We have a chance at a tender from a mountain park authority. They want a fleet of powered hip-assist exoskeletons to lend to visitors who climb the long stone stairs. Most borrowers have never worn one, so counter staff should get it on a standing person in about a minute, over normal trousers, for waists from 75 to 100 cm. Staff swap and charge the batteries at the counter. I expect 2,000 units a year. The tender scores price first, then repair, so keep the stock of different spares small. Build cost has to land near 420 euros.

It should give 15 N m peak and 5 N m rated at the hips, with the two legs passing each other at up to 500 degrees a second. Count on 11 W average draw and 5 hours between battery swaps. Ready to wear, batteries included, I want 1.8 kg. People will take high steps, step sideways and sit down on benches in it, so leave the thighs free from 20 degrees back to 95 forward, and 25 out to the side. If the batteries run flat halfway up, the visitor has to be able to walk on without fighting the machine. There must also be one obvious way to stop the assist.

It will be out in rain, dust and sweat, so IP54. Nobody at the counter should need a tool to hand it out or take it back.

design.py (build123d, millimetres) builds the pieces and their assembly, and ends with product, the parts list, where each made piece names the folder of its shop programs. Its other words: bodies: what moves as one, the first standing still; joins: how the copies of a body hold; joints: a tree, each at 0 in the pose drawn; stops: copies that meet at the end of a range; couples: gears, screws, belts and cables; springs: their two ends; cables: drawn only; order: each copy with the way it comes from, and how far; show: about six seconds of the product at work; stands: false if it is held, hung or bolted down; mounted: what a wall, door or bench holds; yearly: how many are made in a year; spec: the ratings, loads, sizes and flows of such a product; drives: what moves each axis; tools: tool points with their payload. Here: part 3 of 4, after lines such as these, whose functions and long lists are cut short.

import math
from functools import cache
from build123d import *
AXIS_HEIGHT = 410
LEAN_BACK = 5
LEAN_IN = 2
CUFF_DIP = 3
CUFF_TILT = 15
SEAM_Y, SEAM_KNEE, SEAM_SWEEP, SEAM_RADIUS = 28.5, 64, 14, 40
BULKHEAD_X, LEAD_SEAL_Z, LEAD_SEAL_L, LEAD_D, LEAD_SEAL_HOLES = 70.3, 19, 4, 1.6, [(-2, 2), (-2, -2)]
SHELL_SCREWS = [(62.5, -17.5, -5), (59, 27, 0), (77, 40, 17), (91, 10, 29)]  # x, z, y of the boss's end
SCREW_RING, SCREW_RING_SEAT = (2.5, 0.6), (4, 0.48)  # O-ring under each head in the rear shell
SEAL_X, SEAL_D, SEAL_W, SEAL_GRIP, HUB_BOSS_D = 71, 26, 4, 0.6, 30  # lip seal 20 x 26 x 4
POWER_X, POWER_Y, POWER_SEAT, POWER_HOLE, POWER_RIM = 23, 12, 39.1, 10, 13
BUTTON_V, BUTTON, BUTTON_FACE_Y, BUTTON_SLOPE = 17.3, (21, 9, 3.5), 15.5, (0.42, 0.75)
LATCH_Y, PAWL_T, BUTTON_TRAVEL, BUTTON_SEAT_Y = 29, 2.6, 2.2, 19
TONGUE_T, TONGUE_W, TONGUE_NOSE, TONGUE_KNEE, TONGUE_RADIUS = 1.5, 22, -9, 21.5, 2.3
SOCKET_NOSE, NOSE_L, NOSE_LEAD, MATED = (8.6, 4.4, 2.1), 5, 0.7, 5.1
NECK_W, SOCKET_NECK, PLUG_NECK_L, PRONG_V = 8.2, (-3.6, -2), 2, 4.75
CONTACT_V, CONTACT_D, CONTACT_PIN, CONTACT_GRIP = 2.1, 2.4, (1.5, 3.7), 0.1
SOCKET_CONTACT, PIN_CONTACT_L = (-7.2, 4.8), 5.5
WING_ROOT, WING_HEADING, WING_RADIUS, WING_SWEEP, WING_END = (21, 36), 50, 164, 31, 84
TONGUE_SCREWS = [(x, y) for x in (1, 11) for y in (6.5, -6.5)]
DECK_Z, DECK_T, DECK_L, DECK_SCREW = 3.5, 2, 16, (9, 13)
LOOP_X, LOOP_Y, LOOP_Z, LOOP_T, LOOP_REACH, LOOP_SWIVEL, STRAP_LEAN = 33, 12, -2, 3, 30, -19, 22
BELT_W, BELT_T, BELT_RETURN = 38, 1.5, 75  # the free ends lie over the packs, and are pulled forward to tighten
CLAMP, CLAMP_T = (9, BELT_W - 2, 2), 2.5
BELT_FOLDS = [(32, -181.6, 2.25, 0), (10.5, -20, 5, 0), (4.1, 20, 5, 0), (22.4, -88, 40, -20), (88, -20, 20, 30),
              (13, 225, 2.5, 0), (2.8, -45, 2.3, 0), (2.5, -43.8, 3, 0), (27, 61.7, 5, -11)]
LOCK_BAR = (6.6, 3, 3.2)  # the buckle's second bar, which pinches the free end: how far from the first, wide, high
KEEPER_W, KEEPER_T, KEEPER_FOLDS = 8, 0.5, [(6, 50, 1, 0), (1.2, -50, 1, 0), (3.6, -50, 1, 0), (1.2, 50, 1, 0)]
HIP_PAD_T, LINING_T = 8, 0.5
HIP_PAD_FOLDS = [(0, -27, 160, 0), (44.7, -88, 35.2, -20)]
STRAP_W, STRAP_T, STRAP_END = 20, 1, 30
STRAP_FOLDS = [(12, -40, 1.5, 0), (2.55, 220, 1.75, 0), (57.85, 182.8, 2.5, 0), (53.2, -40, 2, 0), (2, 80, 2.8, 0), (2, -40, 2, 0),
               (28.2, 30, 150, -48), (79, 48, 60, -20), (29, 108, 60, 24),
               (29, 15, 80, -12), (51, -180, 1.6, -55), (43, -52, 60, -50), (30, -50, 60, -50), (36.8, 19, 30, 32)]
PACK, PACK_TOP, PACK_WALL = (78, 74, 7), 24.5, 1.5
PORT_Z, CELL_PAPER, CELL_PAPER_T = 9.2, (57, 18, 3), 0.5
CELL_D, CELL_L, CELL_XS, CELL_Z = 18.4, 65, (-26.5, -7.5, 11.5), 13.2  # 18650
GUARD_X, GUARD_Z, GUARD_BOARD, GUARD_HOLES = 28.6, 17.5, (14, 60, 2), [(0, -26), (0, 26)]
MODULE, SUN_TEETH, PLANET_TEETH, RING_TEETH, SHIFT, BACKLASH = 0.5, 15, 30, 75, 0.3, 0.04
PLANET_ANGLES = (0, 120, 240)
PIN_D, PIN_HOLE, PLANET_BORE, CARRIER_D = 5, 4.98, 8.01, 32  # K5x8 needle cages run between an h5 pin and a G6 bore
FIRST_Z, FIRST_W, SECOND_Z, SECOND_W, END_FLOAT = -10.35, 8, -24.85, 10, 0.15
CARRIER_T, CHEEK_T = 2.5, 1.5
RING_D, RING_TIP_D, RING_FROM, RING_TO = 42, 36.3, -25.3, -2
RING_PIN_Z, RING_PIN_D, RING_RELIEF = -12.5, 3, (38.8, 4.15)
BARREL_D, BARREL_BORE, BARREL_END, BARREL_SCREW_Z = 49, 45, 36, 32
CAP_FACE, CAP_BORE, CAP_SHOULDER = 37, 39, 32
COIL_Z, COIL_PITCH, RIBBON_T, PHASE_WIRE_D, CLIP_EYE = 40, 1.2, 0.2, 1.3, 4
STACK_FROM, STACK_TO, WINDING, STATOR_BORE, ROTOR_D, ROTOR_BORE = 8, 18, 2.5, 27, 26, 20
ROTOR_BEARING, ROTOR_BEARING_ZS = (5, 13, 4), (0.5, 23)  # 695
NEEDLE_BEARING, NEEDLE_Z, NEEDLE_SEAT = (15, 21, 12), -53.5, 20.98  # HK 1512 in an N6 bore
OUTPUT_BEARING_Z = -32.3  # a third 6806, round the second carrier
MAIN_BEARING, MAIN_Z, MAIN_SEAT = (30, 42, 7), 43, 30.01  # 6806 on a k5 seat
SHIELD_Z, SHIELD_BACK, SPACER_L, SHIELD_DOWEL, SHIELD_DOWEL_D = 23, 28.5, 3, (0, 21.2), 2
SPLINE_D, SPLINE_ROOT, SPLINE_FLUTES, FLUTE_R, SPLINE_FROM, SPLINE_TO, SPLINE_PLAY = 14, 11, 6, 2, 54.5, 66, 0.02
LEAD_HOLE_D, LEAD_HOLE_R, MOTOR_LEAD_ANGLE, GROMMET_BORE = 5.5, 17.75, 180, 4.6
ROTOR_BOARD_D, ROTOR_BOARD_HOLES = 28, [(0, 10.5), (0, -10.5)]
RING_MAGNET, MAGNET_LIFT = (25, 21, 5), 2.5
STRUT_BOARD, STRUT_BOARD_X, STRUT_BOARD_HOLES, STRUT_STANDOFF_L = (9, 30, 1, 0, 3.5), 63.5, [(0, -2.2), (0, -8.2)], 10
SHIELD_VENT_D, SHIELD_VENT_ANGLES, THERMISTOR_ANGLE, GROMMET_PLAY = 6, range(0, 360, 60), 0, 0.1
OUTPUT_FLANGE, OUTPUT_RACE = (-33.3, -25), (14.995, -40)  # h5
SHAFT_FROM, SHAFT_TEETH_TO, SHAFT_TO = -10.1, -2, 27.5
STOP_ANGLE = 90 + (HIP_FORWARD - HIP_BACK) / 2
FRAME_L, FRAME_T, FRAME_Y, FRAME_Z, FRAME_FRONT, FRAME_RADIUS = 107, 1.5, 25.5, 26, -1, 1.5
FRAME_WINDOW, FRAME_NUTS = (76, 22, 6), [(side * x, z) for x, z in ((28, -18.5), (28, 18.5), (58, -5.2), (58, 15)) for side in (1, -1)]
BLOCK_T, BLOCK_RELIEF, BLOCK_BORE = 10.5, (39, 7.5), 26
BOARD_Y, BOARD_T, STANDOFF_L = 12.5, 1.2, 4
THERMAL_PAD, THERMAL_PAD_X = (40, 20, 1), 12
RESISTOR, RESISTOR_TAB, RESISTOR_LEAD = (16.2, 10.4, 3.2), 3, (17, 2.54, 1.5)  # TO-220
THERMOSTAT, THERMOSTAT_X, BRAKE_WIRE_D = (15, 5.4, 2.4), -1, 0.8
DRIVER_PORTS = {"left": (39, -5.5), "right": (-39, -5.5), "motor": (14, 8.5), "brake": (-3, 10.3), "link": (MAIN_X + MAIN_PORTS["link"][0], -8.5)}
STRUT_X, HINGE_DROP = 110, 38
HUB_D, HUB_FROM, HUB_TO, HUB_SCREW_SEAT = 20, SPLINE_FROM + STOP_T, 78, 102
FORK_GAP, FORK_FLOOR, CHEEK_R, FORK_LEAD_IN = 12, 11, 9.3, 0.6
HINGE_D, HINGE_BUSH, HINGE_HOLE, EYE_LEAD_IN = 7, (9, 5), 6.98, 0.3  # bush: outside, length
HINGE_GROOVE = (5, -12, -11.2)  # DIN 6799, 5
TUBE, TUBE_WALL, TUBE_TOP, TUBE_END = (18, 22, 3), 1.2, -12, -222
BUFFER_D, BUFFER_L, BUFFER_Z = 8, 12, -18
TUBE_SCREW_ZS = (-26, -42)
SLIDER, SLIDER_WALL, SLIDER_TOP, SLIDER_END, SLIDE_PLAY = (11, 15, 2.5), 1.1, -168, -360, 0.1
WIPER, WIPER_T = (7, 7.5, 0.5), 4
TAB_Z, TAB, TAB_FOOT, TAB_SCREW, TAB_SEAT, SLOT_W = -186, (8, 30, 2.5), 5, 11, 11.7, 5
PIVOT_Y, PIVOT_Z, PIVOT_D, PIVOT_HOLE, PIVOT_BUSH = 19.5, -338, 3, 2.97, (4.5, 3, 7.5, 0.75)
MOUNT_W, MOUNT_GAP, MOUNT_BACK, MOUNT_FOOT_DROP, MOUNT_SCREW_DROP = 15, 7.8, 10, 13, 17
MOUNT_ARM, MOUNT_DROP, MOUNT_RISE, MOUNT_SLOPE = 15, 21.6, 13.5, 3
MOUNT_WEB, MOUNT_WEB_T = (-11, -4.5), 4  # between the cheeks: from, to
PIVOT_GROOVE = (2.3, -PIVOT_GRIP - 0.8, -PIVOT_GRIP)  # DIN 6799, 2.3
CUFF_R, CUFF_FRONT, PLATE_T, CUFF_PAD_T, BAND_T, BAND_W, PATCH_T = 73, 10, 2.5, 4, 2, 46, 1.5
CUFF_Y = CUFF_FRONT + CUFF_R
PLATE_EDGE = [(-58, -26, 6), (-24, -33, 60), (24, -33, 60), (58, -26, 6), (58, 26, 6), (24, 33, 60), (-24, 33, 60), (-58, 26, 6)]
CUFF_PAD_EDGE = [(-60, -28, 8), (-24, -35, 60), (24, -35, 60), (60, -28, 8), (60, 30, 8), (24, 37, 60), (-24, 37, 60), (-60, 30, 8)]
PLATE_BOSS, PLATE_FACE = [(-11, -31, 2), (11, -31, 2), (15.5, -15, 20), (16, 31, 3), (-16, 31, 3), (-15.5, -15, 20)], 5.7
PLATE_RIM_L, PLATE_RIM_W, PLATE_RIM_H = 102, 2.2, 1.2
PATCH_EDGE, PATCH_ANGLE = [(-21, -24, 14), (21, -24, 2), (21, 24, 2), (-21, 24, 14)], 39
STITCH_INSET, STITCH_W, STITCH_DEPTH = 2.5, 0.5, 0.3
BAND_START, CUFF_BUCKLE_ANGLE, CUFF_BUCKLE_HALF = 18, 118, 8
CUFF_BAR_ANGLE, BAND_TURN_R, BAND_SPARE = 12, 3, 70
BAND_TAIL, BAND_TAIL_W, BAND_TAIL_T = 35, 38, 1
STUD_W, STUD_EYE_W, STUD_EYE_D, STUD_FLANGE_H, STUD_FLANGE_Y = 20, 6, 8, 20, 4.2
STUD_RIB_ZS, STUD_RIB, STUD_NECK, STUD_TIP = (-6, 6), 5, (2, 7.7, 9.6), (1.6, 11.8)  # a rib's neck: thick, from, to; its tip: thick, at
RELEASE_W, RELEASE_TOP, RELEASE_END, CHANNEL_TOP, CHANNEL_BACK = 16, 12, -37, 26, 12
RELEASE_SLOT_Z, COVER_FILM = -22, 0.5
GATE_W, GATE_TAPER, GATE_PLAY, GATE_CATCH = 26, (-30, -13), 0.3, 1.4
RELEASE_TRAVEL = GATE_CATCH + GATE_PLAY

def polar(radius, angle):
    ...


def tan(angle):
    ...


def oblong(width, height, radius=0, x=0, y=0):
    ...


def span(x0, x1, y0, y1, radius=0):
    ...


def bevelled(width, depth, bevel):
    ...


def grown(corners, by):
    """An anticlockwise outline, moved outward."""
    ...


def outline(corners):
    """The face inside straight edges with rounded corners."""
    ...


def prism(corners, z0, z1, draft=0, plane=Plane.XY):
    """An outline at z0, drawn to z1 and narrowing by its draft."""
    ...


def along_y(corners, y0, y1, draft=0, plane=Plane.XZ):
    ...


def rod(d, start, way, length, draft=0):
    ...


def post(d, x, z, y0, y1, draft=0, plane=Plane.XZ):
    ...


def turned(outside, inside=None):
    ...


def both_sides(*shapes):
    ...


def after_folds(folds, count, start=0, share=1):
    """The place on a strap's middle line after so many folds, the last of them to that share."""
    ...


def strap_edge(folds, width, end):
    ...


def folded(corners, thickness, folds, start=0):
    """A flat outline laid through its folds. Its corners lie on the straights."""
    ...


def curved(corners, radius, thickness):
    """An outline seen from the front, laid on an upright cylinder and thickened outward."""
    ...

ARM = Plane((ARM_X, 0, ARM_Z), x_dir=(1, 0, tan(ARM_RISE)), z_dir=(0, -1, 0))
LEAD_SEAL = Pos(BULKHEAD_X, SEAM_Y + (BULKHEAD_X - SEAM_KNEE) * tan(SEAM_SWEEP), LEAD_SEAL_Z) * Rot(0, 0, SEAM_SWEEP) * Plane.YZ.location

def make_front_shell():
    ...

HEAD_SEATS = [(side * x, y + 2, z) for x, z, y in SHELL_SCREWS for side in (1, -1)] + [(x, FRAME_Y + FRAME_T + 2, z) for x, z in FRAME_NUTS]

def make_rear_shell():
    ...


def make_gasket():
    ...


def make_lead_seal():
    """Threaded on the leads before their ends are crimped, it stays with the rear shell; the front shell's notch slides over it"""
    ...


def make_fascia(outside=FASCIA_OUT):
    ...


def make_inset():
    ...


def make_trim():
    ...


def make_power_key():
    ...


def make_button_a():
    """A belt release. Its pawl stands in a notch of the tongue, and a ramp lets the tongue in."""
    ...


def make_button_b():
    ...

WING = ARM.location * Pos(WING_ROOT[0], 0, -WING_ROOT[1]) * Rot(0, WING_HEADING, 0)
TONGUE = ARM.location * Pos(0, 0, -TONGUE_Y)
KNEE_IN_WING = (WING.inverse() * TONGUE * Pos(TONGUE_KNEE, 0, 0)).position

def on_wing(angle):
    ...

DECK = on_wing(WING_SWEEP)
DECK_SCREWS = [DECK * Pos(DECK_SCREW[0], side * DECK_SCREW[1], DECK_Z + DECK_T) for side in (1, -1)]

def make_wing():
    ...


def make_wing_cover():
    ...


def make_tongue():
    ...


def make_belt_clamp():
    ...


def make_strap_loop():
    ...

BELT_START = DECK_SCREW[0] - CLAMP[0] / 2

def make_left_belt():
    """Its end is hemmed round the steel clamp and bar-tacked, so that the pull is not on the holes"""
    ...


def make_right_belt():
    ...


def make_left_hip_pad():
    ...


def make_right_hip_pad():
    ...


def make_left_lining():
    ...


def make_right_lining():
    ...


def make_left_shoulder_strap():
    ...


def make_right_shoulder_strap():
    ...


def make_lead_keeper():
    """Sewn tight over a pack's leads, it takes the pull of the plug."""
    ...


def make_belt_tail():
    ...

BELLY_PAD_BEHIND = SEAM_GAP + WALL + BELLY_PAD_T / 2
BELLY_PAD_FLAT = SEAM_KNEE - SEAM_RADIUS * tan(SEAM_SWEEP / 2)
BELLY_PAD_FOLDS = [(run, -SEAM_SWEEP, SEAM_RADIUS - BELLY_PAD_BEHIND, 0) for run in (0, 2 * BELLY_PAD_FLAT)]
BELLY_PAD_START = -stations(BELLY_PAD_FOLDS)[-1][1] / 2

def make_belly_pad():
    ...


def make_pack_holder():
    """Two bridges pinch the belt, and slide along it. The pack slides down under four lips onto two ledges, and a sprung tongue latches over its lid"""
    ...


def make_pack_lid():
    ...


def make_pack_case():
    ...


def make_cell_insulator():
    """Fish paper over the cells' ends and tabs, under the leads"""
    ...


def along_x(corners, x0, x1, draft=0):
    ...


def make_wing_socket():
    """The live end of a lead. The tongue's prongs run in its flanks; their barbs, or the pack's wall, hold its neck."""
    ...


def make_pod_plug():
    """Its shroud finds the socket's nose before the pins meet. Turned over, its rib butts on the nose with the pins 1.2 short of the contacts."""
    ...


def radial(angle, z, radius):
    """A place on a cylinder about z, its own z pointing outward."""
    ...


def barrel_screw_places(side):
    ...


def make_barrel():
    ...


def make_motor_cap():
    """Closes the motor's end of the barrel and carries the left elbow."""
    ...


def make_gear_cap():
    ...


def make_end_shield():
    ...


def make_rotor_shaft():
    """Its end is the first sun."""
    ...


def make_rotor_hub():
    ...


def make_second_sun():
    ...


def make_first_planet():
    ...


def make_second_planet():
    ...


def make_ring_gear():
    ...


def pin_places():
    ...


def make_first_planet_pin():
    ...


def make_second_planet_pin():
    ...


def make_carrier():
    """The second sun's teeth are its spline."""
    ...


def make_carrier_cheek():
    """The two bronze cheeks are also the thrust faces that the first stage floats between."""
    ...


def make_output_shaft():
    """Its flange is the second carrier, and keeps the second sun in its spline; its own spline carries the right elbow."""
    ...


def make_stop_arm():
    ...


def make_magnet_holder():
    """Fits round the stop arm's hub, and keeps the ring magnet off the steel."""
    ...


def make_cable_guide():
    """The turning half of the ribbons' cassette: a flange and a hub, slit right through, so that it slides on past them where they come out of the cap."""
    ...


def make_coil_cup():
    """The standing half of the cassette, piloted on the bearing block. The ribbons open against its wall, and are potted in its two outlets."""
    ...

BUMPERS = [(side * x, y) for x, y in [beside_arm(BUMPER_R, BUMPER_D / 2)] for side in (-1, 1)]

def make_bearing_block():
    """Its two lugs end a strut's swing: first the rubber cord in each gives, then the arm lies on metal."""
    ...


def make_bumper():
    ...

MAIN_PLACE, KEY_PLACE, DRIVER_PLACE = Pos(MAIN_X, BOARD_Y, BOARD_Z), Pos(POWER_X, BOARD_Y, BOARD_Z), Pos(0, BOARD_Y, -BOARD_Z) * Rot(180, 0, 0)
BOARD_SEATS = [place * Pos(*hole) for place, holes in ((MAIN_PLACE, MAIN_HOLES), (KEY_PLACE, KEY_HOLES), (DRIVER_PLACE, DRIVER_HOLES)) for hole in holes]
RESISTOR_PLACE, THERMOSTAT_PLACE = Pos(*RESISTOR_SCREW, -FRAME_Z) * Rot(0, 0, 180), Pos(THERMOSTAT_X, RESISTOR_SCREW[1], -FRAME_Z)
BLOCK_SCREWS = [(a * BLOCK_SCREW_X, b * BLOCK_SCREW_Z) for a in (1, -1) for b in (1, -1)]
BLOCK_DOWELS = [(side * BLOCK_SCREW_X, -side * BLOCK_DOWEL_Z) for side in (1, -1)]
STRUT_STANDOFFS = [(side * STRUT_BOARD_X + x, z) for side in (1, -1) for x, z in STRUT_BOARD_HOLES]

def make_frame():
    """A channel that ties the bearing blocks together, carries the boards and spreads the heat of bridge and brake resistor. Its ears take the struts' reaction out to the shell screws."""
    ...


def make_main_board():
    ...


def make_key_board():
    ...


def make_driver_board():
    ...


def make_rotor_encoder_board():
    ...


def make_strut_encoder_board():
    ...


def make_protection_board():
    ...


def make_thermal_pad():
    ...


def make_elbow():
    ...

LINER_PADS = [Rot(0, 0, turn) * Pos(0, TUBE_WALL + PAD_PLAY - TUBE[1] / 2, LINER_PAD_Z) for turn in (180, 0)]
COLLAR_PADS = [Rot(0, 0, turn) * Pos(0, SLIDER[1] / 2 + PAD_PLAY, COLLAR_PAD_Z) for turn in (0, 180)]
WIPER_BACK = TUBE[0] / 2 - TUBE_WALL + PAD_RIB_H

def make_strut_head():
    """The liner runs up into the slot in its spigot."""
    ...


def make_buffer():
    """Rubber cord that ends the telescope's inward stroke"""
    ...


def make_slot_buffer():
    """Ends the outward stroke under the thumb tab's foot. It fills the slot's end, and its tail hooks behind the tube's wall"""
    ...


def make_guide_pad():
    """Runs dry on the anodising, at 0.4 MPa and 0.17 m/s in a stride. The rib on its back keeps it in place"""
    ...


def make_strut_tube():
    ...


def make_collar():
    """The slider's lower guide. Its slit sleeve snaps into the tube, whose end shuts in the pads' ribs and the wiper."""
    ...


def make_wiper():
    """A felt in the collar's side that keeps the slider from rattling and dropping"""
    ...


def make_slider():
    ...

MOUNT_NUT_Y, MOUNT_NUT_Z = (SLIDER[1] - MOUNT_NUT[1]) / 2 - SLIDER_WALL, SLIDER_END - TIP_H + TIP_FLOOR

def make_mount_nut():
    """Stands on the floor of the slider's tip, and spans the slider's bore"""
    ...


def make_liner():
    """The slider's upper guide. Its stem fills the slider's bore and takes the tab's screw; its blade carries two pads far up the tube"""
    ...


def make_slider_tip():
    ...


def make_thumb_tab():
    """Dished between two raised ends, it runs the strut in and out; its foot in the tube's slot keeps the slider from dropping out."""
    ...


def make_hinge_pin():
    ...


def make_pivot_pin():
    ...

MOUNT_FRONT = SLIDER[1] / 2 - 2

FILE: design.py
def tilt_stop(z, radius=0):
    """A point of the mount's back. The cuff's tilt ends with the stud's flange flat on it, wherever the slider stands."""
    return PIVOT_Y + STUD_FLANGE_Y / math.cos(math.radians(CUFF_TILT)) - abs(z) * tan(CUFF_TILT), z, radius


def mount_gap():
    return along_y(oblong(MOUNT_GAP + 0.1, 60), 25, MOUNT_BACK, 0.5)


def cuff_mount_blank():
    side = [(MOUNT_FRONT, -MOUNT_DROP - 0.15), tilt_stop(-MOUNT_DROP, 1.5), tilt_stop(0, 10), tilt_stop(MOUNT_RISE - MOUNT_SLOPE, 1.5), (MOUNT_ARM, MOUNT_RISE, 0.8),
            (MOUNT_ARM, -MOUNT_FOOT_DROP, 2), (MOUNT_FRONT, -MOUNT_FOOT_DROP - 0.1)]
    with BuildPart() as mount:
        extrude(Plane.YZ * outline(side), MOUNT_W, both=True)
        add(along_y(oblong(MOUNT_W + 0.2, 60), MOUNT_FRONT, 25, 0.5), mode=Mode.INTERSECT)
        add(prism(bevelled(*SLIDER), -30, 30), mode=Mode.SUBTRACT)
        add([mount_gap(), post(3.4, 0, -MOUNT_SCREW_DROP, 0, 12)], mode=Mode.SUBTRACT)
        add(along_y(span(-MOUNT_GAP / 2 - 0.5, MOUNT_GAP / 2 + 0.5, *MOUNT_WEB), MOUNT_ARM, MOUNT_ARM + MOUNT_WEB_T, 1))
    return mount.part


def make_cuff_mount():
    """A saddle at the slider's end, whose two cheeks rise behind the collar to the pivot, tied by a web. They stand too near the slider for a finger to get over the saddle"""
    with BuildPart() as mount:
        add(cuff_mount_blank())
        add(rod(PIVOT_HOLE, (-10, PIVOT_Y, 0), (1, 0, 0), 20), mode=Mode.SUBTRACT)
    return mount.part


def stud_section():
    """An eye, a flange and two arrow-headed ribs; x runs backward from the pivot."""
    (neck, floor, barb), (tip, end), r = STUD_NECK, STUD_TIP, STUD_EYE_D / 2
    flank = [(PLATE_FACE, STUD_RIB), (floor, STUD_RIB), (floor, neck), (barb, neck), (barb, STUD_RIB), (barb + 0.3, STUD_RIB), (end, tip)]
    rib = [(x, STUD_RIB_ZS[0] + side * thick / 2, 0) for side in (-1, 1) for x, thick in flank[::-side]]
    half = [(-r, -r, r - 0.1), (STUD_FLANGE_Y, -r, 0.5), (STUD_FLANGE_Y, -STUD_FLANGE_H / 2, 0.4), (PLATE_FACE, -STUD_FLANGE_H / 2, 0.4), *rib]
    return outline(half + [(x, -y, radius) for x, y, radius in half[::-1]])


def make_cuff_stud():
    """The eye of the cuff's pivot. The plate lies on its flange, and the release slide drops behind both ribs along their whole length"""
    with BuildPart() as stud:
        extrude(stud_section(), STUD_W / 2, both=True)
        add([prism(span(-STUD_EYE_D, STUD_FLANGE_Y, -STUD_EYE_D, STUD_EYE_D), side * STUD_EYE_W / 2, side * STUD_W) for side in (1, -1)], mode=Mode.SUBTRACT)
        Hole(PIVOT_BUSH[0] / 2)
    return stud.part


def round_thigh(radius):
    return rod(2 * radius, (0, CUFF_Y, -70), (0, 0, 1), 140)


def release_edge(end, top, radius, play=0):
    """The release slide's outline: a tab that widens to the gate."""
    tab, gate = RELEASE_W / 2 + play, GATE_W / 2 + play
    half = [(tab, end), *zip((tab, gate), GATE_TAPER), (gate, top)]
    return [(side * x, z, radius) for side in (1, -1) for x, z in half[::side]]


CHANNEL_COVER = release_edge(-32, CHANNEL_TOP + 5, 1, 1.6)


def release_channel():
    """The room behind the plate's boss for the release slide, its spring and its cover"""
    w, floor, stop = GATE_W / 2, STUD_NECK[1], RELEASE_TOP + RELEASE_TRAVEL + GATE_PLAY
    channel = release_edge(-40, stop, 0, GATE_PLAY)
    channel[4:4] = [(2.1, stop), (2.1, CHANNEL_TOP + 0.1), (-2.1, CHANNEL_TOP + 0.1), (-2.1, stop)]
    hollows = [along_y(span(a, b, z, CHANNEL_TOP + 3.6, 0.5), 16, floor, 1) for a, b, z in ((3.6, w, stop + 1.5), (-w, -3.6, stop + 1.5), (-2.1, 2.1, CHANNEL_TOP + 1.6))]
    return along_y(channel, 16, floor, 1).fuse(along_y(grown(CHANNEL_COVER, 0.2), 16, CHANNEL_BACK), *hollows)


def make_cuff_plate():
    rim = along_y(oblong(PLATE_RIM_L, 80), 45, 0, 0.5) - along_y(grown(PLATE_EDGE, -PLATE_RIM_W), 0, 45, 0.5)
    with BuildPart() as plate:
        add([round_thigh(CUFF_R), *(round_thigh(CUFF_R + PLATE_RIM_H) & strip for strip in rim.solids())])
        add(along_y(PLATE_EDGE, 45, 0, 0.5), mode=Mode.INTERSECT)
        add(along_y(grown(PLATE_BOSS, 1.6), CUFF_FRONT + 3, PLATE_FACE, 12))
        add([round_thigh(CUFF_R - PLATE_T), release_channel()], mode=Mode.SUBTRACT)
        add(post(3, 0, RELEASE_SLOT_Z, STUD_NECK[1], STUD_NECK[1] + 2.8))
        add([along_y(oblong(STUD_W + 0.2, STUD_RIB + 0.2, 0, 0, z), PLATE_FACE, STUD_NECK[1], 0.5) for z in STUD_RIB_ZS], mode=Mode.SUBTRACT)
    return plate.part


def make_cuff_release():
    """A slide with two windows: the stud's ribs click through them, and come out when the tab is pushed in."""
    front, edge = STUD_NECK[1] + 0.05, release_edge(RELEASE_END, RELEASE_TOP, 1.5)
    with BuildPart() as release:
        add(along_y(edge, front, CHANNEL_BACK - 0.15, 1))
        add(along_y(grown(edge, -1.6), CHANNEL_BACK, STUD_NECK[2] - 0.15, 1), mode=Mode.SUBTRACT)
        with BuildSketch(Plane.XZ):
            with Locations(*((0, z - RELEASE_TRAVEL) for z in STUD_RIB_ZS)):
                RectangleRounded(STUD_W + 2 * GATE_PLAY, STUD_RIB + 2 * GATE_PLAY, GATE_PLAY)
            with Locations((0, RELEASE_SLOT_Z - RELEASE_TRAVEL / 2)):
                SlotCenterToCenter(RELEASE_TRAVEL, 3.2, rotation=90)
        extrude(amount=-CHANNEL_BACK, mode=Mode.SUBTRACT)
    return release.part


def make_release_cover():
    with BuildPart() as cover:
        extrude(outline(CHANNEL_COVER), COVER_FILM)
    return cover.part


CUFF_PAD_R = CUFF_R - PLATE_T - CUFF_PAD_T
SHORT_BAND = CUFF_BUCKLE_ANGLE - CUFF_BUCKLE_HALF - BAND_START
LONG_BAND = 360 - CUFF_BUCKLE_ANGLE - CUFF_BAR_ANGLE - BAND_START
BAND_R = CUFF_R + BAND_T / 2
BAND_FOLDS = [(2, LONG_BAND - 3, BAND_R, 0), (2, -210, BAND_TURN_R, 0), (4.65, 25, BAND_TURN_R, 0), (2, -BAND_SPARE, BAND_R + BAND_T + BAND_TAIL_T, 0)]


def make_cuff_pad():
    with BuildPart() as pad:
        add(curved(CUFF_PAD_EDGE, CUFF_PAD_R, CUFF_PAD_T))
    return pad.part


def make_cuff_patch():
    """Its stitches lie in a groove round its edge."""
    outer, inner = (curved(grown(PATCH_EDGE, side * STITCH_W / 2 - STITCH_INSET), CUFF_R + BAND_T, PATCH_T + 2 - side) for side in (1, -1))
    with BuildPart() as patch:
        add(curved(PATCH_EDGE, CUFF_R + BAND_T, PATCH_T))
        add(outer - inner - rod(2 * (CUFF_R + BAND_T + PATCH_T - STITCH_DEPTH), (0, 0, -40), (0, 0, 1), 80), mode=Mode.SUBTRACT)
    return patch.part


def arc_section(corners, sweep):
    """A section (radius, z), set where an arc that is centred on -y begins."""
    return Rot(0, 0, -90 - sweep / 2) * (Plane.XZ * outline(corners))


def band(sweep, radius=CUFF_R, width=BAND_W, thickness=BAND_T):
    with BuildPart() as cloth:
        revolve(arc_section(span(radius, radius + thickness, -width / 2, width / 2), sweep), Axis.Z, sweep)
    return cloth.part


def make_short_band():
    return band(SHORT_BAND)


def make_long_band():
    """Runs round the buckle's bar and back on itself: its end sets the cuff's girth"""
    with BuildPart() as cloth:
        add(folded(strap_edge(BAND_FOLDS, BAND_W, BAND_FOLDS[0][0]), BAND_T, BAND_FOLDS))
    return cloth.part


def make_band_tail():
    """Hook tape, sewn under the long band's end; it holds anywhere on the band's pile"""
    return band(BAND_TAIL, CUFF_R + BAND_T, BAND_TAIL_W, BAND_TAIL_T)


# Bought parts


def sleeve(outside, bore, length):
    with BuildPart() as ring:
        revolve(turned([(outside, 0), (outside, length)], [(bore, 0), (bore, length)]), Axis.Z)
    return ring.part


def round_part(outside, inside=None):
    with BuildPart() as part:
        revolve(turned(outside, inside), Axis.Z)
    return part.part


def make_dowel(d, length):
    return round_part([(d, 0, 0.3), (d, length, 0.3)])


def make_bearing(bore, outside, width):
    """Its inner and its outer ring."""
    race = bore + 0.32 * (outside - bore)
    return (round_part([(race, 0), (race, width)], [(bore, 0, 0.25), (bore, width, 0.25)]),
            round_part([(outside, 0, 0.3), (outside, width, 0.3)], [(race + 0.1, 0), (race + 0.1, width)]))


def make_screw(d, length, head_d, head_h, kind):
    shank = {"tapping": [(0.2 * d, -length), (d, 0.8 * d - length)]}.get(kind, [(d, -length, 0.12 * d)])
    head = {"cap": [(d, 0), (head_d, 0), (head_d, head_h, 0.1 * d)], "countersunk": [(d, -head_h), (head_d, 0)],
            "button": [(d, 0), (head_d, 0), (head_d, 0.15 * head_h), (0.85 * head_d, 0.55 * head_h), (0.5 * head_d, head_h)]}
    head = head.get(kind, [(d, 0), (head_d, 0), (head_d, 0.5 * head_h), (0.65 * head_d, head_h)])
    with BuildPart() as screw:
        revolve(turned(shank + head), Axis.Z)
        with BuildSketch(Plane.XY.offset(head[-1][1])):
            if kind in ("pan", "tapping"):
                Rectangle(d, 0.22 * d)
                Rectangle(0.22 * d, d)
            else:
                RegularPolygon((0.4 if kind == "cap" else 0.32) * d, 6, major_radius=False)
        extrude(amount=-0.55 * head_h, mode=Mode.SUBTRACT)
    return screw.part


def make_clinch_nut(d):
    return round_part([(4.2, -0.9), (4.2, 0), (6.3, 0), (6.3, 1.5)], [(d, -0.9), (d, 1.5)])


def make_clip(groove, outside, thickness, mouth):
    with BuildPart() as clip:
        add(sleeve(outside, groove, thickness))
        add(prism(span(0, outside, -mouth / 2, mouth / 2), 0, thickness), mode=Mode.SUBTRACT)
    return clip.part


def make_bush(bore, outside, length, flange_d, flange_t):
    return round_part([(flange_d, -flange_t), (flange_d, 0), (outside, 0), (outside, length - flange_t, 0.2)], [(bore, -flange_t), (bore, length - flange_t)])

def make_stator():
    low, high = STACK_FROM - WINDING, STACK_TO + WINDING
    return round_part([(42, low, 1), (42, STACK_FROM), (BARREL_BORE - 0.04, STACK_FROM, 0.2), (BARREL_BORE - 0.04, STACK_TO), (42, STACK_TO), (42, high, 1)],
                      [(29, low, 1), (29, STACK_FROM), (STATOR_BORE, STACK_FROM), (STATOR_BORE, STACK_TO), (29, STACK_TO), (29, high, 1)])


def make_seal():
    return round_part([(SEAL_D, 0, 0.3), (SEAL_D, SEAL_W)], [(24, 0), (24, 2.8), (22.4, 2.8), (21.4, 0.6), (HUB_D - SEAL_GRIP, 1), (21, SEAL_W)])


def make_o_ring(bore, cord):
    with BuildPart() as ring:
        Torus((bore + cord) / 2, cord / 2)
    return ring.part


def make_cable_clip():
    with BuildPart() as clip:
        add(prism(span(-3.2, 3.2, -CLIP_EYE - 2, 2.5, 1), -1.55, 1.55))
        add([prism(span(-4, 4, 0, 3), -FRAME_T / 2, FRAME_T / 2), prism(oblong(5, 2.8, 1, 0, -CLIP_EYE), -2, 2)], mode=Mode.SUBTRACT)
    return clip.part


def make_brake_resistor():
    (length, width, height), (reach, y, z) = RESISTOR, RESISTOR_LEAD
    with BuildPart() as resistor:
        extrude(outline(span(-RESISTOR_TAB, length - RESISTOR_TAB, -width / 2, width / 2, 0.4)), height)
        Hole(1.6)
        add([rod(0.8, (0, side * y, z), (1, 0, 0), reach) for side in (1, -1)])
    return resistor.part


def make_thermostat():
    length, width, height = THERMOSTAT
    with BuildPart() as thermostat:
        add(along_x(oblong(width, height, 0.6, 0, height / 2), -length / 2, length / 2))
    return thermostat.part


def make_cell_block():
    cell = round_part([(CELL_D, 0, 0.4), (CELL_D, CELL_L - 1.2, 0.4), (6.6, CELL_L - 1.2), (6.6, CELL_L)])
    turns = [Rot(angle, 0, 0) for angle in (-90, 90, -90)]
    with BuildPart() as block:
        add([Pos(x, 0, CELL_Z) * turn * Pos(0, 0, -CELL_L / 2) * cell for x, turn in zip(CELL_XS, turns)])
        add([Pos((a + b) / 2, 0, CELL_Z) * turn * prism(oblong(27, 8, 2), CELL_L / 2, CELL_L / 2 + 0.2) for a, b, turn in zip(CELL_XS, CELL_XS[1:], turns)])
    return block.part


def make_waist_buckle(bar_x):
    beyond, wide, high = LOCK_BAR
    end = bar_x + beyond + wide / 2
    with BuildPart() as buckle:
        add(prism(oblong(2 * end, BELT_W + 9, 3), -1.7, high))
        add(prism(oblong(2 * end, BELT_W + 3), -2, high), mode=Mode.SUBTRACT)
        add(both_sides(rod(3.5, (bar_x, -BELT_W / 2 - 2, 0), (0, 1, 0), BELT_W + 4), prism(oblong(wide, BELT_W + 4, 0, bar_x + beyond), -0.2, high)))
        add(prism(oblong(2 * bar_x - 10, BELT_W + 10, 5), -3.5, 5.5, 8))
        add([rod(18, (0, side * (BELT_W / 2 + 7), -5), (0, 0, 1), 14) for side in (1, -1)], mode=Mode.SUBTRACT)
        add(prism(oblong(2 * bar_x - 8, BELT_W + 2), -1.9, 3.9), mode=Mode.SUBTRACT)
        add([prism(span(-7, 12, side * (BELT_W / 2), side * (BELT_W / 2 + 4), 1.5), -1.5, 3.5) for side in (1, -1)])
    return buckle.part


def make_adjuster():
    with BuildPart() as adjuster:
        add(prism(oblong(22, STRAP_W + 8, 4), -1.3, 3.4))
        add([prism(oblong(14, STRAP_W + 2, 1), -2, 4), prism(oblong(24, STRAP_W + 2), -2, 0.85)], mode=Mode.SUBTRACT)
        add(rod(2.5, (0, -STRAP_W / 2 - 2, 0), (0, 1, 0), STRAP_W + 4))
    return adjuster.part


def make_back_buckle():
    half = [(0, -8, 20), (20, -14, 12), (54, -11, 4), (54, 11, 4), (20, 14, 12), (0, 8, 20)]
    with BuildPart() as buckle:
        extrude(outline(half + [(-x, y, r) for x, y, r in half[-2:0:-1]]), 2.5)
        add(both_sides(prism(oblong(18, 13, 1, 41), 0, 2.5), *(prism(oblong(12, 1.6, 0.7, 28, side * 5.7), 0, 2.5) for side in (1, -1))), mode=Mode.SUBTRACT)
        add(both_sides(*(prism([(x, side * y, 0.5) for x, y in ((22, 10.4), (52, 7.8), (52, 9.6), (22, 12.2))][::side], 2.5, 4.5, 5) for side in (1, -1))))
    return buckle.part


def make_cuff_buckle():
    w, reach = BAND_W / 2 + 0.3, CUFF_BAR_ANGLE + 2
    with BuildPart() as buckle:
        revolve(arc_section(span(CUFF_R, CUFF_R + 6.5, -w - 2, w + 2, 1.5), 2 * CUFF_BUCKLE_HALF - 1), Axis.Z, 2 * CUFF_BUCKLE_HALF - 1)
        revolve(arc_section(span(CUFF_R + BAND_T, CUFF_R + BAND_T + 1.5, -20, 20), 4 * CUFF_BUCKLE_HALF), Axis.Z, 2 * CUFF_BUCKLE_HALF)
        for side in (1, -1):
            revolve(arc_section(span(CUFF_R + 1, CUFF_R + 6.3, side * w, side * (w + 1.9), 0.5), 0), Axis.Z, reach)
        add(rod(2 * BAND_TURN_R - BAND_T, (*polar(BAND_R + BAND_TURN_R, CUFF_BAR_ANGLE - 90), -w - 1), (0, 0, 1), 2 * w + 2))
    return buckle.part


# Places. Of a pair, the first is on the wearer's left.


def pair(place):
    """A place on the left, and its twin on the right, whose y is turned round."""
    p = Plane(place)
    return [place, Plane(*((-v.X, v.Y, v.Z) for v in (p.origin, p.x_dir, p.z_dir))).location]


def spot(place, x=0, y=0, z=0):
    return [round(v, 3) for v in (place * Pos(x, y, z)).position]


def way(place, x, y, z):
    return [round(v, 6) for v in (place * Pos(x, y, z)).position - place.position]


TO_X, TO_REAR, TO_FRONT, OVER, ROUND = Rot(0, 90, 0), Rot(-90, 0, 0), Rot(90, 0, 0), Rot(0, 180, 0), Rot(0, 0, 180)
POD = Pos(0, 0, AXIS_HEIGHT)
SWING = POD * Rot(LEAN_BACK, 0, 0)
DRIVE = SWING * TO_X
DRIVE_ENDS = [DRIVE, DRIVE * OVER]
BLOCKS = [POD * TO_X, POD * TO_X * OVER]
ELBOWS = [SWING, SWING * ROUND]
STRUTS = [SWING * Pos(side * STRUT_X, 0, -HINGE_DROP) * Rot(0, side * LEAN_IN, 0) for side in (1, -1)]
TABS = [strut * Pos(0, 0, TAB_Z) * Plane.YZ.location for strut in STRUTS]
PIVOTS = [strut * Pos(0, PIVOT_Y, PIVOT_Z) * Rot(-CUFF_DIP, 0, 0) for strut in STRUTS]
CUFFS = [PIVOTS[0], PIVOTS[1] * OVER]  # one cuff serves both legs: on the right it is turned over
THIGHS = [cuff * Pos(0, CUFF_Y, 0) for cuff in CUFFS]
BAND_ROOT = Rot(0, 0, -BAND_START - 1.5) * Plane((BAND_FOLDS[0][0], -BAND_R, 0), (-1, 0, 0), (0, 1, 0)).location
ARMS, TONGUES, WINGS, DECKS = (pair(POD * place) for place in (ARM.location, TONGUE, WING, WING * DECK))
BUTTONS = [arm * Pos(0, v, 0) for v in (BUTTON_V, -BUTTON_V) for arm in ARMS]
BELTS = pair(DECKS[0] * Pos(BELT_START, 0, DECK_Z - BELT_T / 2) * after_folds(BELT_FOLDS, 1).inverse())
HIP_PADS = pair(WINGS[0] * on_wing(WING_SWEEP + HIP_PAD_FOLDS[0][1]) * Pos(0, 0, -HIP_PAD_T / 2))
LININGS = [pad * Pos(0, 0, -(HIP_PAD_T + LINING_T) / 2) for pad in HIP_PADS]
BELLY_PAD = POD * Pos(0, SEAM_Y + BELLY_PAD_BEHIND, 0) * TO_FRONT * (after_folds(BELLY_PAD_FOLDS, 1, BELLY_PAD_START) * Pos(BELLY_PAD_FLAT, 0, 0)).inverse()
PACKS = pair(BELTS[0] * after_folds(BELT_FOLDS, 4) * Pos(BELT_FOLDS[4][0] / 2, 0, BELT_T / 2) * ROUND)
LEAD_RUN = BELTS[0] * after_folds(BELT_FOLDS, 3) * Pos(13, 0, BELT_T / 2 + LEAD_D / 2)
KEEPER = Pos(0, 0, (LEAD_D + KEEPER_T) / 2) * Rot(0, 0, 90) * (after_folds(KEEPER_FOLDS, 2) * Pos(KEEPER_FOLDS[2][0] / 2, 0, 0)).inverse()
HOLDERS = [PACKS[0] * ROUND, PACKS[1]]
PACK_PORTS = [pack * Pos(PACK[0] / 2 - SOCKET_NECK[1] - 0.05, 0, PORT_Z) for pack in PACKS]
WING_PORTS = [tongue * Pos(TONGUE_NOSE, 0, 0) * ROUND for tongue in TONGUES]
POLES = [Pos(0, side * CONTACT_V, 0) * TO_X for side in (1, -1)]
GUARDS = [pack * Pos(GUARD_X, 0, GUARD_Z) * OVER for pack in PACKS]
BUCKLE_BAR = Plane(BELTS[0] * after_folds(BELT_FOLDS, 5) * Pos(BELT_FOLDS[5][0], 0, BELT_FOLDS[5][2]))
WAIST_BUCKLE = Plane((0, BUCKLE_BAR.origin.Y, BUCKLE_BAR.origin.Z), (-1, 0, 0), (0, BUCKLE_BAR.z_dir.Y, BUCKLE_BAR.z_dir.Z)).location
LOOPS = pair(WINGS[0] * Pos(LOOP_X, LOOP_Y, LOOP_Z) * Rot(0, 0, LOOP_SWIVEL))
STRAPS = pair(LOOPS[0] * Pos(0, LOOP_REACH, LOOP_T / 2) * Rot(STRAP_LEAN, 0, 0) * Pos(0, 0, STRAP_FOLDS[2][2]) * Rot(0, 0, -90) * OVER * after_folds(STRAP_FOLDS, 3).inverse())
ADJUSTERS = pair(STRAPS[0] * after_folds(STRAP_FOLDS, 5, share=0.5) * Pos(0, 0, STRAP_FOLDS[4][2]) * OVER)
BACK_BUCKLE = Pos(0, *spot(Pos(0, STRAP_T / 2, 3) * STRAPS[0] * after_folds(STRAP_FOLDS, 11))[1:]) * TO_REAR
TAIL = pair(WINGS[0] * on_wing(WING_SWEEP) * Pos(12, 18, -HIP_PAD_T - LINING_T - 1.5 * STRAP_T) * Rot(0, 0, -92))[1]
KEY = POD * Pos(POWER_X, POWER_Y, POWER_SEAT)
CLIPS = [POD * Pos(COIL_Z, FRAME_FRONT, side * (FRAME_Z + FRAME_T / 2)) for side in (-1, 1)]
CLIPS += [POD * Pos(side * FRAME_L / 2, BOARD_Y - DRIVER_PORTS["left"][1], -FRAME_Z - FRAME_T / 2) * Rot(0, 0, side * 90) for side in (1, -1)]
CLIPS += [POD * Pos(DRIVER_PORTS["brake"][0], FRAME_FRONT, -FRAME_Z - FRAME_T / 2)]
STRUT_BOARDS = [Pos(side * STRUT_BOARD_X, FRAME_Y + FRAME_T - STRUT_STANDOFF_L, 0) * TO_FRONT for side in (1, -1)]
MAGNET_SEATS = [DRIVE * Rot(0, 0, STOP_ANGLE) * Rot(turn, 0, 0) * Pos(0, 0, HUB_FROM) for turn in (0, 180)]
CARRIER_Z = FIRST_Z - END_FLOAT - CARRIER_T
PLANETS = [DRIVE * Pos(x, y, z) * Rot(0, 0, 180 / PLANET_TEETH) for z in (FIRST_Z, SECOND_Z) for x, y in pin_places()]
ROTOR_BOARD_Z = SHIELD_BACK + SPACER_L + 1
LATCH_SPRING = (0.5, 4, LATCH_Y + PAWL_T + BUTTON_TRAVEL - BUTTON_SEAT_Y)  # wire, outside, fitted length
RELEASE_SPRING, RELEASE_SPRING_Y = (0.5, 3.2, CHANNEL_TOP - RELEASE_TOP), (STUD_NECK[1] + CHANNEL_BACK) / 2


def make_latch_spring():
    wire, outside, length = LATCH_SPRING
    return sleeve(outside, outside - 2 * wire, length)


def make_release_spring():
    wire, outside, length = RELEASE_SPRING
    return sleeve(outside, outside - 2 * wire, length)


def copies(piece, places, *offsets):
    return [place * offset * piece for place in places for offset in offsets or [Location()]]


if __name__ == "__main__":
    rotor_inner, rotor_outer = make_bearing(*ROTOR_BEARING)
    main_inner, main_outer = make_bearing(*MAIN_BEARING)
    small_tapping = make_screw(2.2, 6.5, 4.2, 1.8, "tapping")
    pan_screw, button_screw = make_screw(2.5, 6, 5, 2.1, "pan"), make_screw(3, 6, 5.7, 1.65, "button")
    plug, socket, web_back = make_pod_plug(), make_wing_socket(), FRAME_Y + FRAME_T
    board_screw, pin_contact = make_screw(2.5, 5, 4.7, 1.4, "button"), round_part([(CONTACT_PIN[0], -CONTACT_PIN[1], 0.4), (CONTACT_PIN[0], 0), (CONTACT_D, 0), (CONTACT_D, PIN_CONTACT_L)])
    assembly = Compound(children=[
        POD * make_front_shell(),  # Front shell-1
        POD * make_rear_shell(),  # Rear shell-1
        POD * make_gasket(),  # Gasket-1
        *copies(make_lead_seal(), pair(POD * LEAD_SEAL)),  # Lead seal
        POD * make_fascia(),  # Fascia-1
        POD * make_inset(),  # Inset-1
        POD * make_trim(),  # Trim-1
        KEY * make_power_key(),  # Power key-1
        *copies(round_part([(3.5, -4), (3.5, 0)], [(2.5, -4), (2.5, 0)]), [p for x, z, y in SHELL_SCREWS for p in pair(POD * Pos(x, y, z) * TO_REAR)]),  # Shell insert
        *copies(pan_screw, [p for x, z, y in SHELL_SCREWS for p in pair(POD * Pos(x, y + 2, z) * TO_REAR)]),  # Shell screw
        *copies(make_o_ring(*SCREW_RING), [POD * Pos(x, y - SCREW_RING_SEAT[1] / 2, z) * TO_REAR for x, y, z in HEAD_SEATS]),  # Screw O-ring
        *copies(make_seal(), BLOCKS, Pos(0, 0, SEAL_X)),  # Hub seal
        *copies(make_button_a(), BUTTONS[:2]),  # Button A
        *copies(make_button_b(), BUTTONS[2:]),  # Button B
        *copies(make_latch_spring(), BUTTONS, Pos(0, 0, -BUTTON_SEAT_Y - LATCH_SPRING[2])),  # Latch spring
        *copies(plug, WING_PORTS, Pos(MATED, 0, 0)),  # Pod plug
        POD * make_frame(),  # Frame-1
        *copies(make_clinch_nut(2.5), [POD * Pos(x, FRAME_Y, z) * TO_FRONT for x, z in FRAME_NUTS]),  # Frame nut
        *copies(make_screw(2.5, 5, 5, 2.1, "pan"), [POD * Pos(x, web_back + 2, z) * TO_REAR for x, z in FRAME_NUTS]),  # Frame screw
        *copies(sleeve(4.2, 2.5, STANDOFF_L), [POD * seat * Pos(0, 0, -STANDOFF_L) for seat in BOARD_SEATS]),  # Standoff
        *copies(board_screw, [POD * seat * Pos(0, 0, BOARD_T) for seat in BOARD_SEATS]),  # Board screw
        POD * MAIN_PLACE * make_main_board(),  # Main board-1
        POD * KEY_PLACE * make_key_board(),  # Key board-1
        POD * DRIVER_PLACE * make_driver_board(),  # Driver board-1
        POD * DRIVER_PLACE * Pos(THERMAL_PAD_X, 1, -2.75) * make_thermal_pad(),  # Thermal pad-1
        POD * RESISTOR_PLACE * make_brake_resistor(),  # Brake resistor-1
        POD * RESISTOR_PLACE * Pos(0, 0, RESISTOR[2]) * button_screw,  # Resistor screw-1
        POD * RESISTOR_PLACE * Pos(0, 0, -FRAME_T) * OVER * make_clinch_nut(3),  # Resistor nut-1
        POD * THERMOSTAT_PLACE * make_thermostat(),  # Thermostat-1
        *copies(make_cable_clip(), CLIPS),  # Cable clip
        *copies(make_bearing_block(), BLOCKS, Pos(0, 0, MAIN_Z)),  # Bearing block
        *copies(button_screw, [POD * Pos(x, web_back, z) * TO_REAR for x, z in BLOCK_SCREWS]),  # Block screw
        *copies(make_dowel(3, 5), [POD * Pos(x, FRAME_Y - 3.2, z) * TO_REAR for x, z in BLOCK_DOWELS]),  # Block dowel
        *copies(make_bumper(), BLOCKS, *(Pos(x, y, MAIN_Z + BLOCK_T) for x, y in BUMPERS)),  # Bumper
        *copies(main_inner, DRIVE_ENDS, Pos(0, 0, MAIN_Z)),  # Main bearing inner
        *copies(main_outer, DRIVE_ENDS, Pos(0, 0, MAIN_Z)),  # Main bearing outer
        DRIVE * make_barrel(),  # Barrel-1
        DRIVE * make_motor_cap(),  # Motor cap-1
        DRIVE * make_gear_cap(),  # Gear cap-1
        *copies(make_screw(2, 5, 4.48, 1.24, "countersunk"), [DRIVE], *barrel_screw_places(1), *barrel_screw_places(-1)),  # Barrel screw
        DRIVE * Pos(0, 0, CAP_FACE) * Rot(0, 0, MOTOR_LEAD_ANGLE) * make_cable_guide(),  # Cable guide-1
        BLOCKS[0] * Pos(0, 0, MAIN_Z) * make_coil_cup(),  # Coil cup-1
        DRIVE * radial(MOTOR_LEAD_ANGLE, COIL_Z, CAP_SHOULDER / 2 - 3.8) * sleeve(LEAD_HOLE_D - GROMMET_PLAY, GROMMET_BORE, 3.5),  # Lead grommet-1
        *copies(make_bush(GROMMET_BORE, SHIELD_VENT_D - GROMMET_PLAY, 3.3, 7.5, 0.8), [DRIVE * Pos(*polar(LEAD_HOLE_R, a), SHIELD_Z) for a in (MOTOR_LEAD_ANGLE, THERMISTOR_ANGLE)]),  # Vent grommet
        DRIVE * make_stator(),  # Stator-1
        DRIVE * Pos(0, 0, STACK_FROM - 0.5) * sleeve(ROTOR_D, ROTOR_BORE, STACK_TO - STACK_FROM + 1),  # Rotor-1
        DRIVE * make_rotor_hub(),  # Rotor hub-1
        DRIVE * make_rotor_shaft(),  # Rotor shaft-1
        *copies(rotor_inner, [DRIVE * Pos(0, 0, z) for z in ROTOR_BEARING_ZS]),  # Rotor bearing inner
        *copies(rotor_outer, [DRIVE * Pos(0, 0, z) for z in ROTOR_BEARING_ZS]),  # Rotor bearing outer
        DRIVE * Pos(0, 0, SHIELD_Z + ROTOR_BEARING[2]) * sleeve(12.8, 10, 0.7),  # Wave washer-1
        DRIVE * make_end_shield(),  # End shield-1
        DRIVE * Pos(*SHIELD_DOWEL, SHIELD_Z) * sleeve(SHIELD_DOWEL_D + 0.09, 1.2, 5),  # Shield dowel-1
        DRIVE * Pos(0, 0, SHAFT_TO) * round_part([(5, 0, 0.15), (5, 1.5, 0.15)]),  # Rotor magnet-1
        *copies(sleeve(4, 2.2, SPACER_L), [DRIVE * Pos(x, y, SHIELD_BACK) for x, y in ROTOR_BOARD_HOLES]),  # Spacer
        DRIVE * Pos(0, 0, ROTOR_BOARD_Z) * OVER * make_rotor_encoder_board(),  # Rotor encoder board-1
        *copies(make_screw(2, 8, 4, 1.6, "pan"), [DRIVE * Pos(x, y, ROTOR_BOARD_Z) for x, y in ROTOR_BOARD_HOLES]),  # Rotor encoder screw
        *copies(sleeve(4.2, 2.5, STRUT_STANDOFF_L), [POD * Pos(x, web_back, z) * TO_FRONT for x, z in STRUT_STANDOFFS]),  # Encoder standoff
        *copies(make_strut_encoder_board(), [POD], *STRUT_BOARDS),  # Strut encoder board
        *copies(board_screw, [POD * place for place in STRUT_BOARDS], *(Pos(x, y, BOARD_T) for x, y in STRUT_BOARD_HOLES)),  # Strut encoder screw
        *copies(make_magnet_holder(), MAGNET_SEATS),  # Magnet holder
        *copies(sleeve(*RING_MAGNET), MAGNET_SEATS, Pos(0, 0, MAGNET_LIFT)),  # Ring magnet
        DRIVE * make_ring_gear(),  # Ring gear-1
        *copies(sleeve(RING_PIN_D + 0.09, 1.8, 4), [DRIVE * radial(a, RING_PIN_Z, RING_D / 2 - 2) for a in PLANET_ANGLES]),  # Ring pin
        *copies(make_first_planet(), PLANETS[:3]),  # First planet
        *copies(make_second_planet(), PLANETS[3:]),  # Second planet
        *copies(sleeve(PLANET_BORE, PIN_D + 0.01, FIRST_W), PLANETS[:3]),  # First needle cage
        *copies(sleeve(PLANET_BORE, PIN_D + 0.01, SECOND_W), PLANETS[3:]),  # Second needle cage
        *copies(make_first_planet_pin(), [DRIVE * Pos(x, y, CARRIER_Z) for x, y in pin_places()]),  # First planet pin
        *copies(make_second_planet_pin(), [DRIVE * Pos(x, y, OUTPUT_FLANGE[0]) for x, y in pin_places()]),  # Second planet pin
        DRIVE * Pos(0, 0, CARRIER_Z) * make_carrier(),  # Carrier-1
        *copies(make_carrier_cheek(), [DRIVE * Pos(0, 0, z + END_FLOAT) for z in (FIRST_Z + FIRST_W, SECOND_Z + SECOND_W)]),  # Carrier cheek
        DRIVE * make_second_sun(),  # Second sun-1
        DRIVE * make_output_shaft(),  # Output shaft-1
        DRIVE * Pos(0, 0, OUTPUT_BEARING_Z) * main_inner,  # Output bearing inner-1
        DRIVE * Pos(0, 0, OUTPUT_BEARING_Z) * main_outer,  # Output bearing outer-1
        DRIVE * Pos(0, 0, NEEDLE_Z) * sleeve(NEEDLE_BEARING[1], NEEDLE_BEARING[0] + 0.02, NEEDLE_BEARING[2]),  # Output needle bearing-1
        *copies(make_stop_arm(), [DRIVE * Pos(0, 0, z) for z in (SPLINE_FROM, -HUB_FROM)]),  # Stop arm
        *copies(make_elbow(), ELBOWS),  # Elbow
        *copies(make_screw(5, 45, 8.5, 5, "cap"), DRIVE_ENDS, Pos(0, 0, HUB_SCREW_SEAT)),  # Hub screw
        *copies(sleeve(HINGE_BUSH[0] + 0.04, HINGE_D + 0.03, HINGE_BUSH[1]), ELBOWS, *(Pos(STRUT_X, 0, -HINGE_DROP) * turn * Pos(0, 0, FORK_GAP / 2) for turn in (TO_FRONT, TO_REAR))),  # Hinge bush
        *copies(make_hinge_pin(), STRUTS, TO_FRONT),  # Hinge pin
        *copies(make_clip(HINGE_GROOVE[0], 11, 0.7, 4.1), STRUTS, TO_FRONT * Pos(0, 0, HINGE_GROOVE[1] + 0.05)),  # Hinge clip
        *copies(make_strut_head(), [STRUTS[0], STRUTS[1] * ROUND]),  # Strut head
        *copies(make_buffer(), STRUTS, Pos(0, -BUFFER_L / 2, BUFFER_Z) * TO_REAR),  # Buffer
        *copies(make_strut_tube(), STRUTS),  # Strut tube
        *copies(board_screw, STRUTS, *(Pos(TUBE[0] / 2, 0, z) * TO_X for z in TUBE_SCREW_ZS)),  # Tube screw
        *copies(make_collar(), STRUTS),  # Collar
        *copies(make_wiper(), STRUTS, Pos(WIPER_BACK - WIPER_T, 0, TUBE_END - WIPER[1] / 2) * Plane.YZ.location),  # Wiper
        *copies(make_slot_buffer(), STRUTS),  # Slot buffer
        *copies(make_slider(), STRUTS),  # Slider
        *copies(make_liner(), STRUTS),  # Liner
        *copies(make_guide_pad(), STRUTS, *LINER_PADS, *COLLAR_PADS),  # Guide pad
        *copies(make_slider_tip(), STRUTS),  # Slider tip
        *copies(make_thumb_tab(), TABS),  # Thumb tab
        *copies(make_screw(2.2, 13, 4.2, 1.8, "tapping"), TABS, Pos(0, TAB_SCREW, TAB_SEAT)),  # Tab screw
        *copies(make_cuff_mount(), STRUTS, Pos(0, 0, PIVOT_Z)),  # Cuff mount
        *copies(make_mount_nut(), STRUTS, Pos(0, MOUNT_NUT_Y, MOUNT_NUT_Z)),  # Mount nut
        *copies(make_screw(3, 10, 5.7, 1.65, "button"), STRUTS, Pos(0, MOUNT_BACK, PIVOT_Z - MOUNT_SCREW_DROP) * TO_REAR),  # Mount screw
        *copies(make_pivot_pin(), PIVOTS, TO_X),  # Pivot pin
        *copies(make_clip(PIVOT_GROOVE[0], 6, 0.6, 1.9), PIVOTS, TO_X * Pos(0, 0, PIVOT_GROOVE[1] + 0.1)),  # Pivot clip
        *copies(make_cuff_stud(), PIVOTS, Plane.YZ.location),  # Cuff stud
        *copies(make_bush(PIVOT_D - 0.02, *PIVOT_BUSH), PIVOTS, *(turn * Pos(0, 0, -STUD_EYE_W / 2) for turn in (TO_X, TO_X * OVER))),  # Pivot bush
        *copies(make_cuff_plate(), CUFFS),  # Cuff plate
        *copies(make_cuff_release(), CUFFS),  # Cuff release
        *copies(make_release_spring(), CUFFS, Pos(0, RELEASE_SPRING_Y, RELEASE_TOP)),  # Release spring
        *copies(make_release_cover(), CUFFS, Pos(0, CHANNEL_BACK + COVER_FILM, 0) * TO_FRONT),  # Release cover
        *copies(make_cuff_pad(), CUFFS, Pos(0, CUFF_Y, 0)),  # Cuff pad
        *copies(make_short_band(), THIGHS, Rot(0, 0, BAND_START + SHORT_BAND / 2)),  # Short band
        *copies(make_long_band(), THIGHS, BAND_ROOT),  # Long band
        *copies(make_band_tail(), THIGHS, Rot(0, 0, CUFF_BUCKLE_ANGLE + CUFF_BAR_ANGLE + BAND_SPARE + 6 - BAND_TAIL / 2)),  # Band tail
        *copies(make_cuff_patch(), THIGHS, Rot(0, 0, PATCH_ANGLE), OVER * Rot(0, 0, PATCH_ANGLE)),  # Cuff patch
        *copies(make_cuff_buckle(), THIGHS, Rot(0, 0, CUFF_BUCKLE_ANGLE)),  # Cuff buckle
        *copies(make_wing(), WINGS),  # Wing
        *copies(make_wing_cover(), WINGS),  # Wing cover
        *copies(make_tongue(), TONGUES),  # Tongue
        *copies(small_tapping, WINGS, *(Pos(x, y, KNEE_IN_WING.Z - TONGUE_T / 2) * OVER for x, y in TONGUE_SCREWS)),  # Tongue screw
        *copies(socket, WING_PORTS),  # Wing socket
        *copies(make_strap_loop(), [LOOPS[0], LOOPS[1] * ROUND]),  # Strap loop
        *copies(make_screw(2.9, 9.5, 5.5, 2.4, "tapping"), LOOPS, OVER),  # Loop screw
        *copies(make_belt_clamp(), DECKS, Pos(DECK_SCREW[0], 0, DECK_Z - BELT_T - CLAMP_T)),  # Belt clamp

        *copies(make_screw(2.5, 6, 4.7, 1.4, "button"), WINGS, *DECK_SCREWS),  # Belt screw
        BELTS[0] * make_left_belt(),  # Left belt-1
        BELTS[1] * make_right_belt(),  # Right belt-1
        *copies(make_lead_keeper(), pair(LEAD_RUN), KEEPER),  # Lead keeper
        WAIST_BUCKLE * make_waist_buckle(BUCKLE_BAR.origin.X),  # Waist buckle-1
        TAIL * make_belt_tail(),  # Belt tail-1
        BELLY_PAD * make_belly_pad(),  # Belly pad-1
        HIP_PADS[0] * make_left_hip_pad(),  # Left hip pad-1
        HIP_PADS[1] * make_right_hip_pad(),  # Right hip pad-1
        LININGS[0] * make_left_lining(),  # Left lining-1
        LININGS[1] * make_right_lining(),  # Right lining-1
        STRAPS[0] * make_left_shoulder_strap(),  # Left shoulder strap-1
        STRAPS[1] * make_right_shoulder_strap(),  # Right shoulder strap-1
        *copies(make_adjuster(), ADJUSTERS),  # Adjuster
        BACK_BUCKLE * make_back_buckle(),  # Back buckle-1
        *copies(make_pack_holder(), HOLDERS),  # Pack holder
        *copies(make_pack_lid(), PACKS),  # Pack lid
        *copies(make_pack_case(), PACKS),  # Pack case
        *copies(make_cell_block(), PACKS),  # Cell block
        *copies(make_cell_insulator(), PACKS, *(Pos(CELL_XS[1], 0, CELL_Z) * turn * Pos(0, 0, CELL_L / 2 + 0.2) for turn in (TO_REAR, TO_FRONT))),  # Cell insulator
        *copies(make_protection_board(), GUARDS),  # Protection board
        *copies(small_tapping, GUARDS, *(Pos(x, y, BOARD_T) for x, y in GUARD_HOLES)),  # Pack screw
        *copies(socket, PACK_PORTS),  # Pack socket
        *copies(plug, PACK_PORTS, Pos(MATED, 0, 0)),  # Pack plug
        *copies(sleeve(CONTACT_D, CONTACT_PIN[0], SOCKET_CONTACT[1] - SOCKET_CONTACT[0]), WING_PORTS + PACK_PORTS, *(Pos(SOCKET_CONTACT[0], 0, 0) * pole for pole in POLES)),  # Socket contact
        *copies(pin_contact, WING_PORTS + PACK_PORTS, *(Pos(MATED, 0, 0) * pole for pole in POLES)),  # Pin contact
    ])


# The product


def every(piece, first, last=None):
    return [f"{piece}-{k}" for k in (range(first, last + 1) if last else range(1, first + 1))]


def of_side(k, *pieces):
    """The copies on side k (1 left, 2 right) of pieces, given by name or as (name, copies a side)."""
    return [copy for name, n in ((p, 1) if isinstance(p, str) else p for p in pieces) for copy in every(name, (k - 1) * n + 1, k * n)]


def joined(kind, one, *others):
    return [[other, one, kind] for other in others]


def put(names, origin=None, travel=30, **more):
    return {"put": [names] if isinstance(names, str) else names, **({"from": origin, "travel": travel} if origin else {}), **more}


def group(name, *steps):
    return {"group": name, "steps": list(steps)}


SIDES = ((1, "left", 1), (2, "right", -1))
LEFT, RIGHT, FRONT, REAR, ABOVE, BELOW = [1, 0, 0], [-1, 0, 0], [0, -1, 0], [0, 1, 0], [0, 0, 1], [0, 0, -1]
BUTTON_COPIES = every("Button A", 2) + every("Button B", 2)
PLANET_COPIES = [(f"{stage} planet-{k}", f"{stage} needle cage-{k}") for stage in ("First", "Second") for k in (1, 2, 3)]
# Each connector's body, its two contacts, and the side that they go in from
CONNECTORS = [(body, of_side(k, (contact, 2)), way(place, front, 0, 0))
              for contact, front, names in (("Socket contact", 1, ("Wing socket", "Pack socket")), ("Pin contact", -1, ("Pod plug", "Pack plug")))
              for k, (body, place) in enumerate(zip(every(names[0], 2) + every(names[1], 2), WING_PORTS + PACK_PORTS), 1)]
BLACK, PURPLE, RED, ORANGE, ANODISED, CLOTH = "#141416 plastic", "#4b3aa0 plastic", "#ee4f2e plastic", "#d08f3a plastic", "#1e2128 anodised", "#1b1b1d fabric"
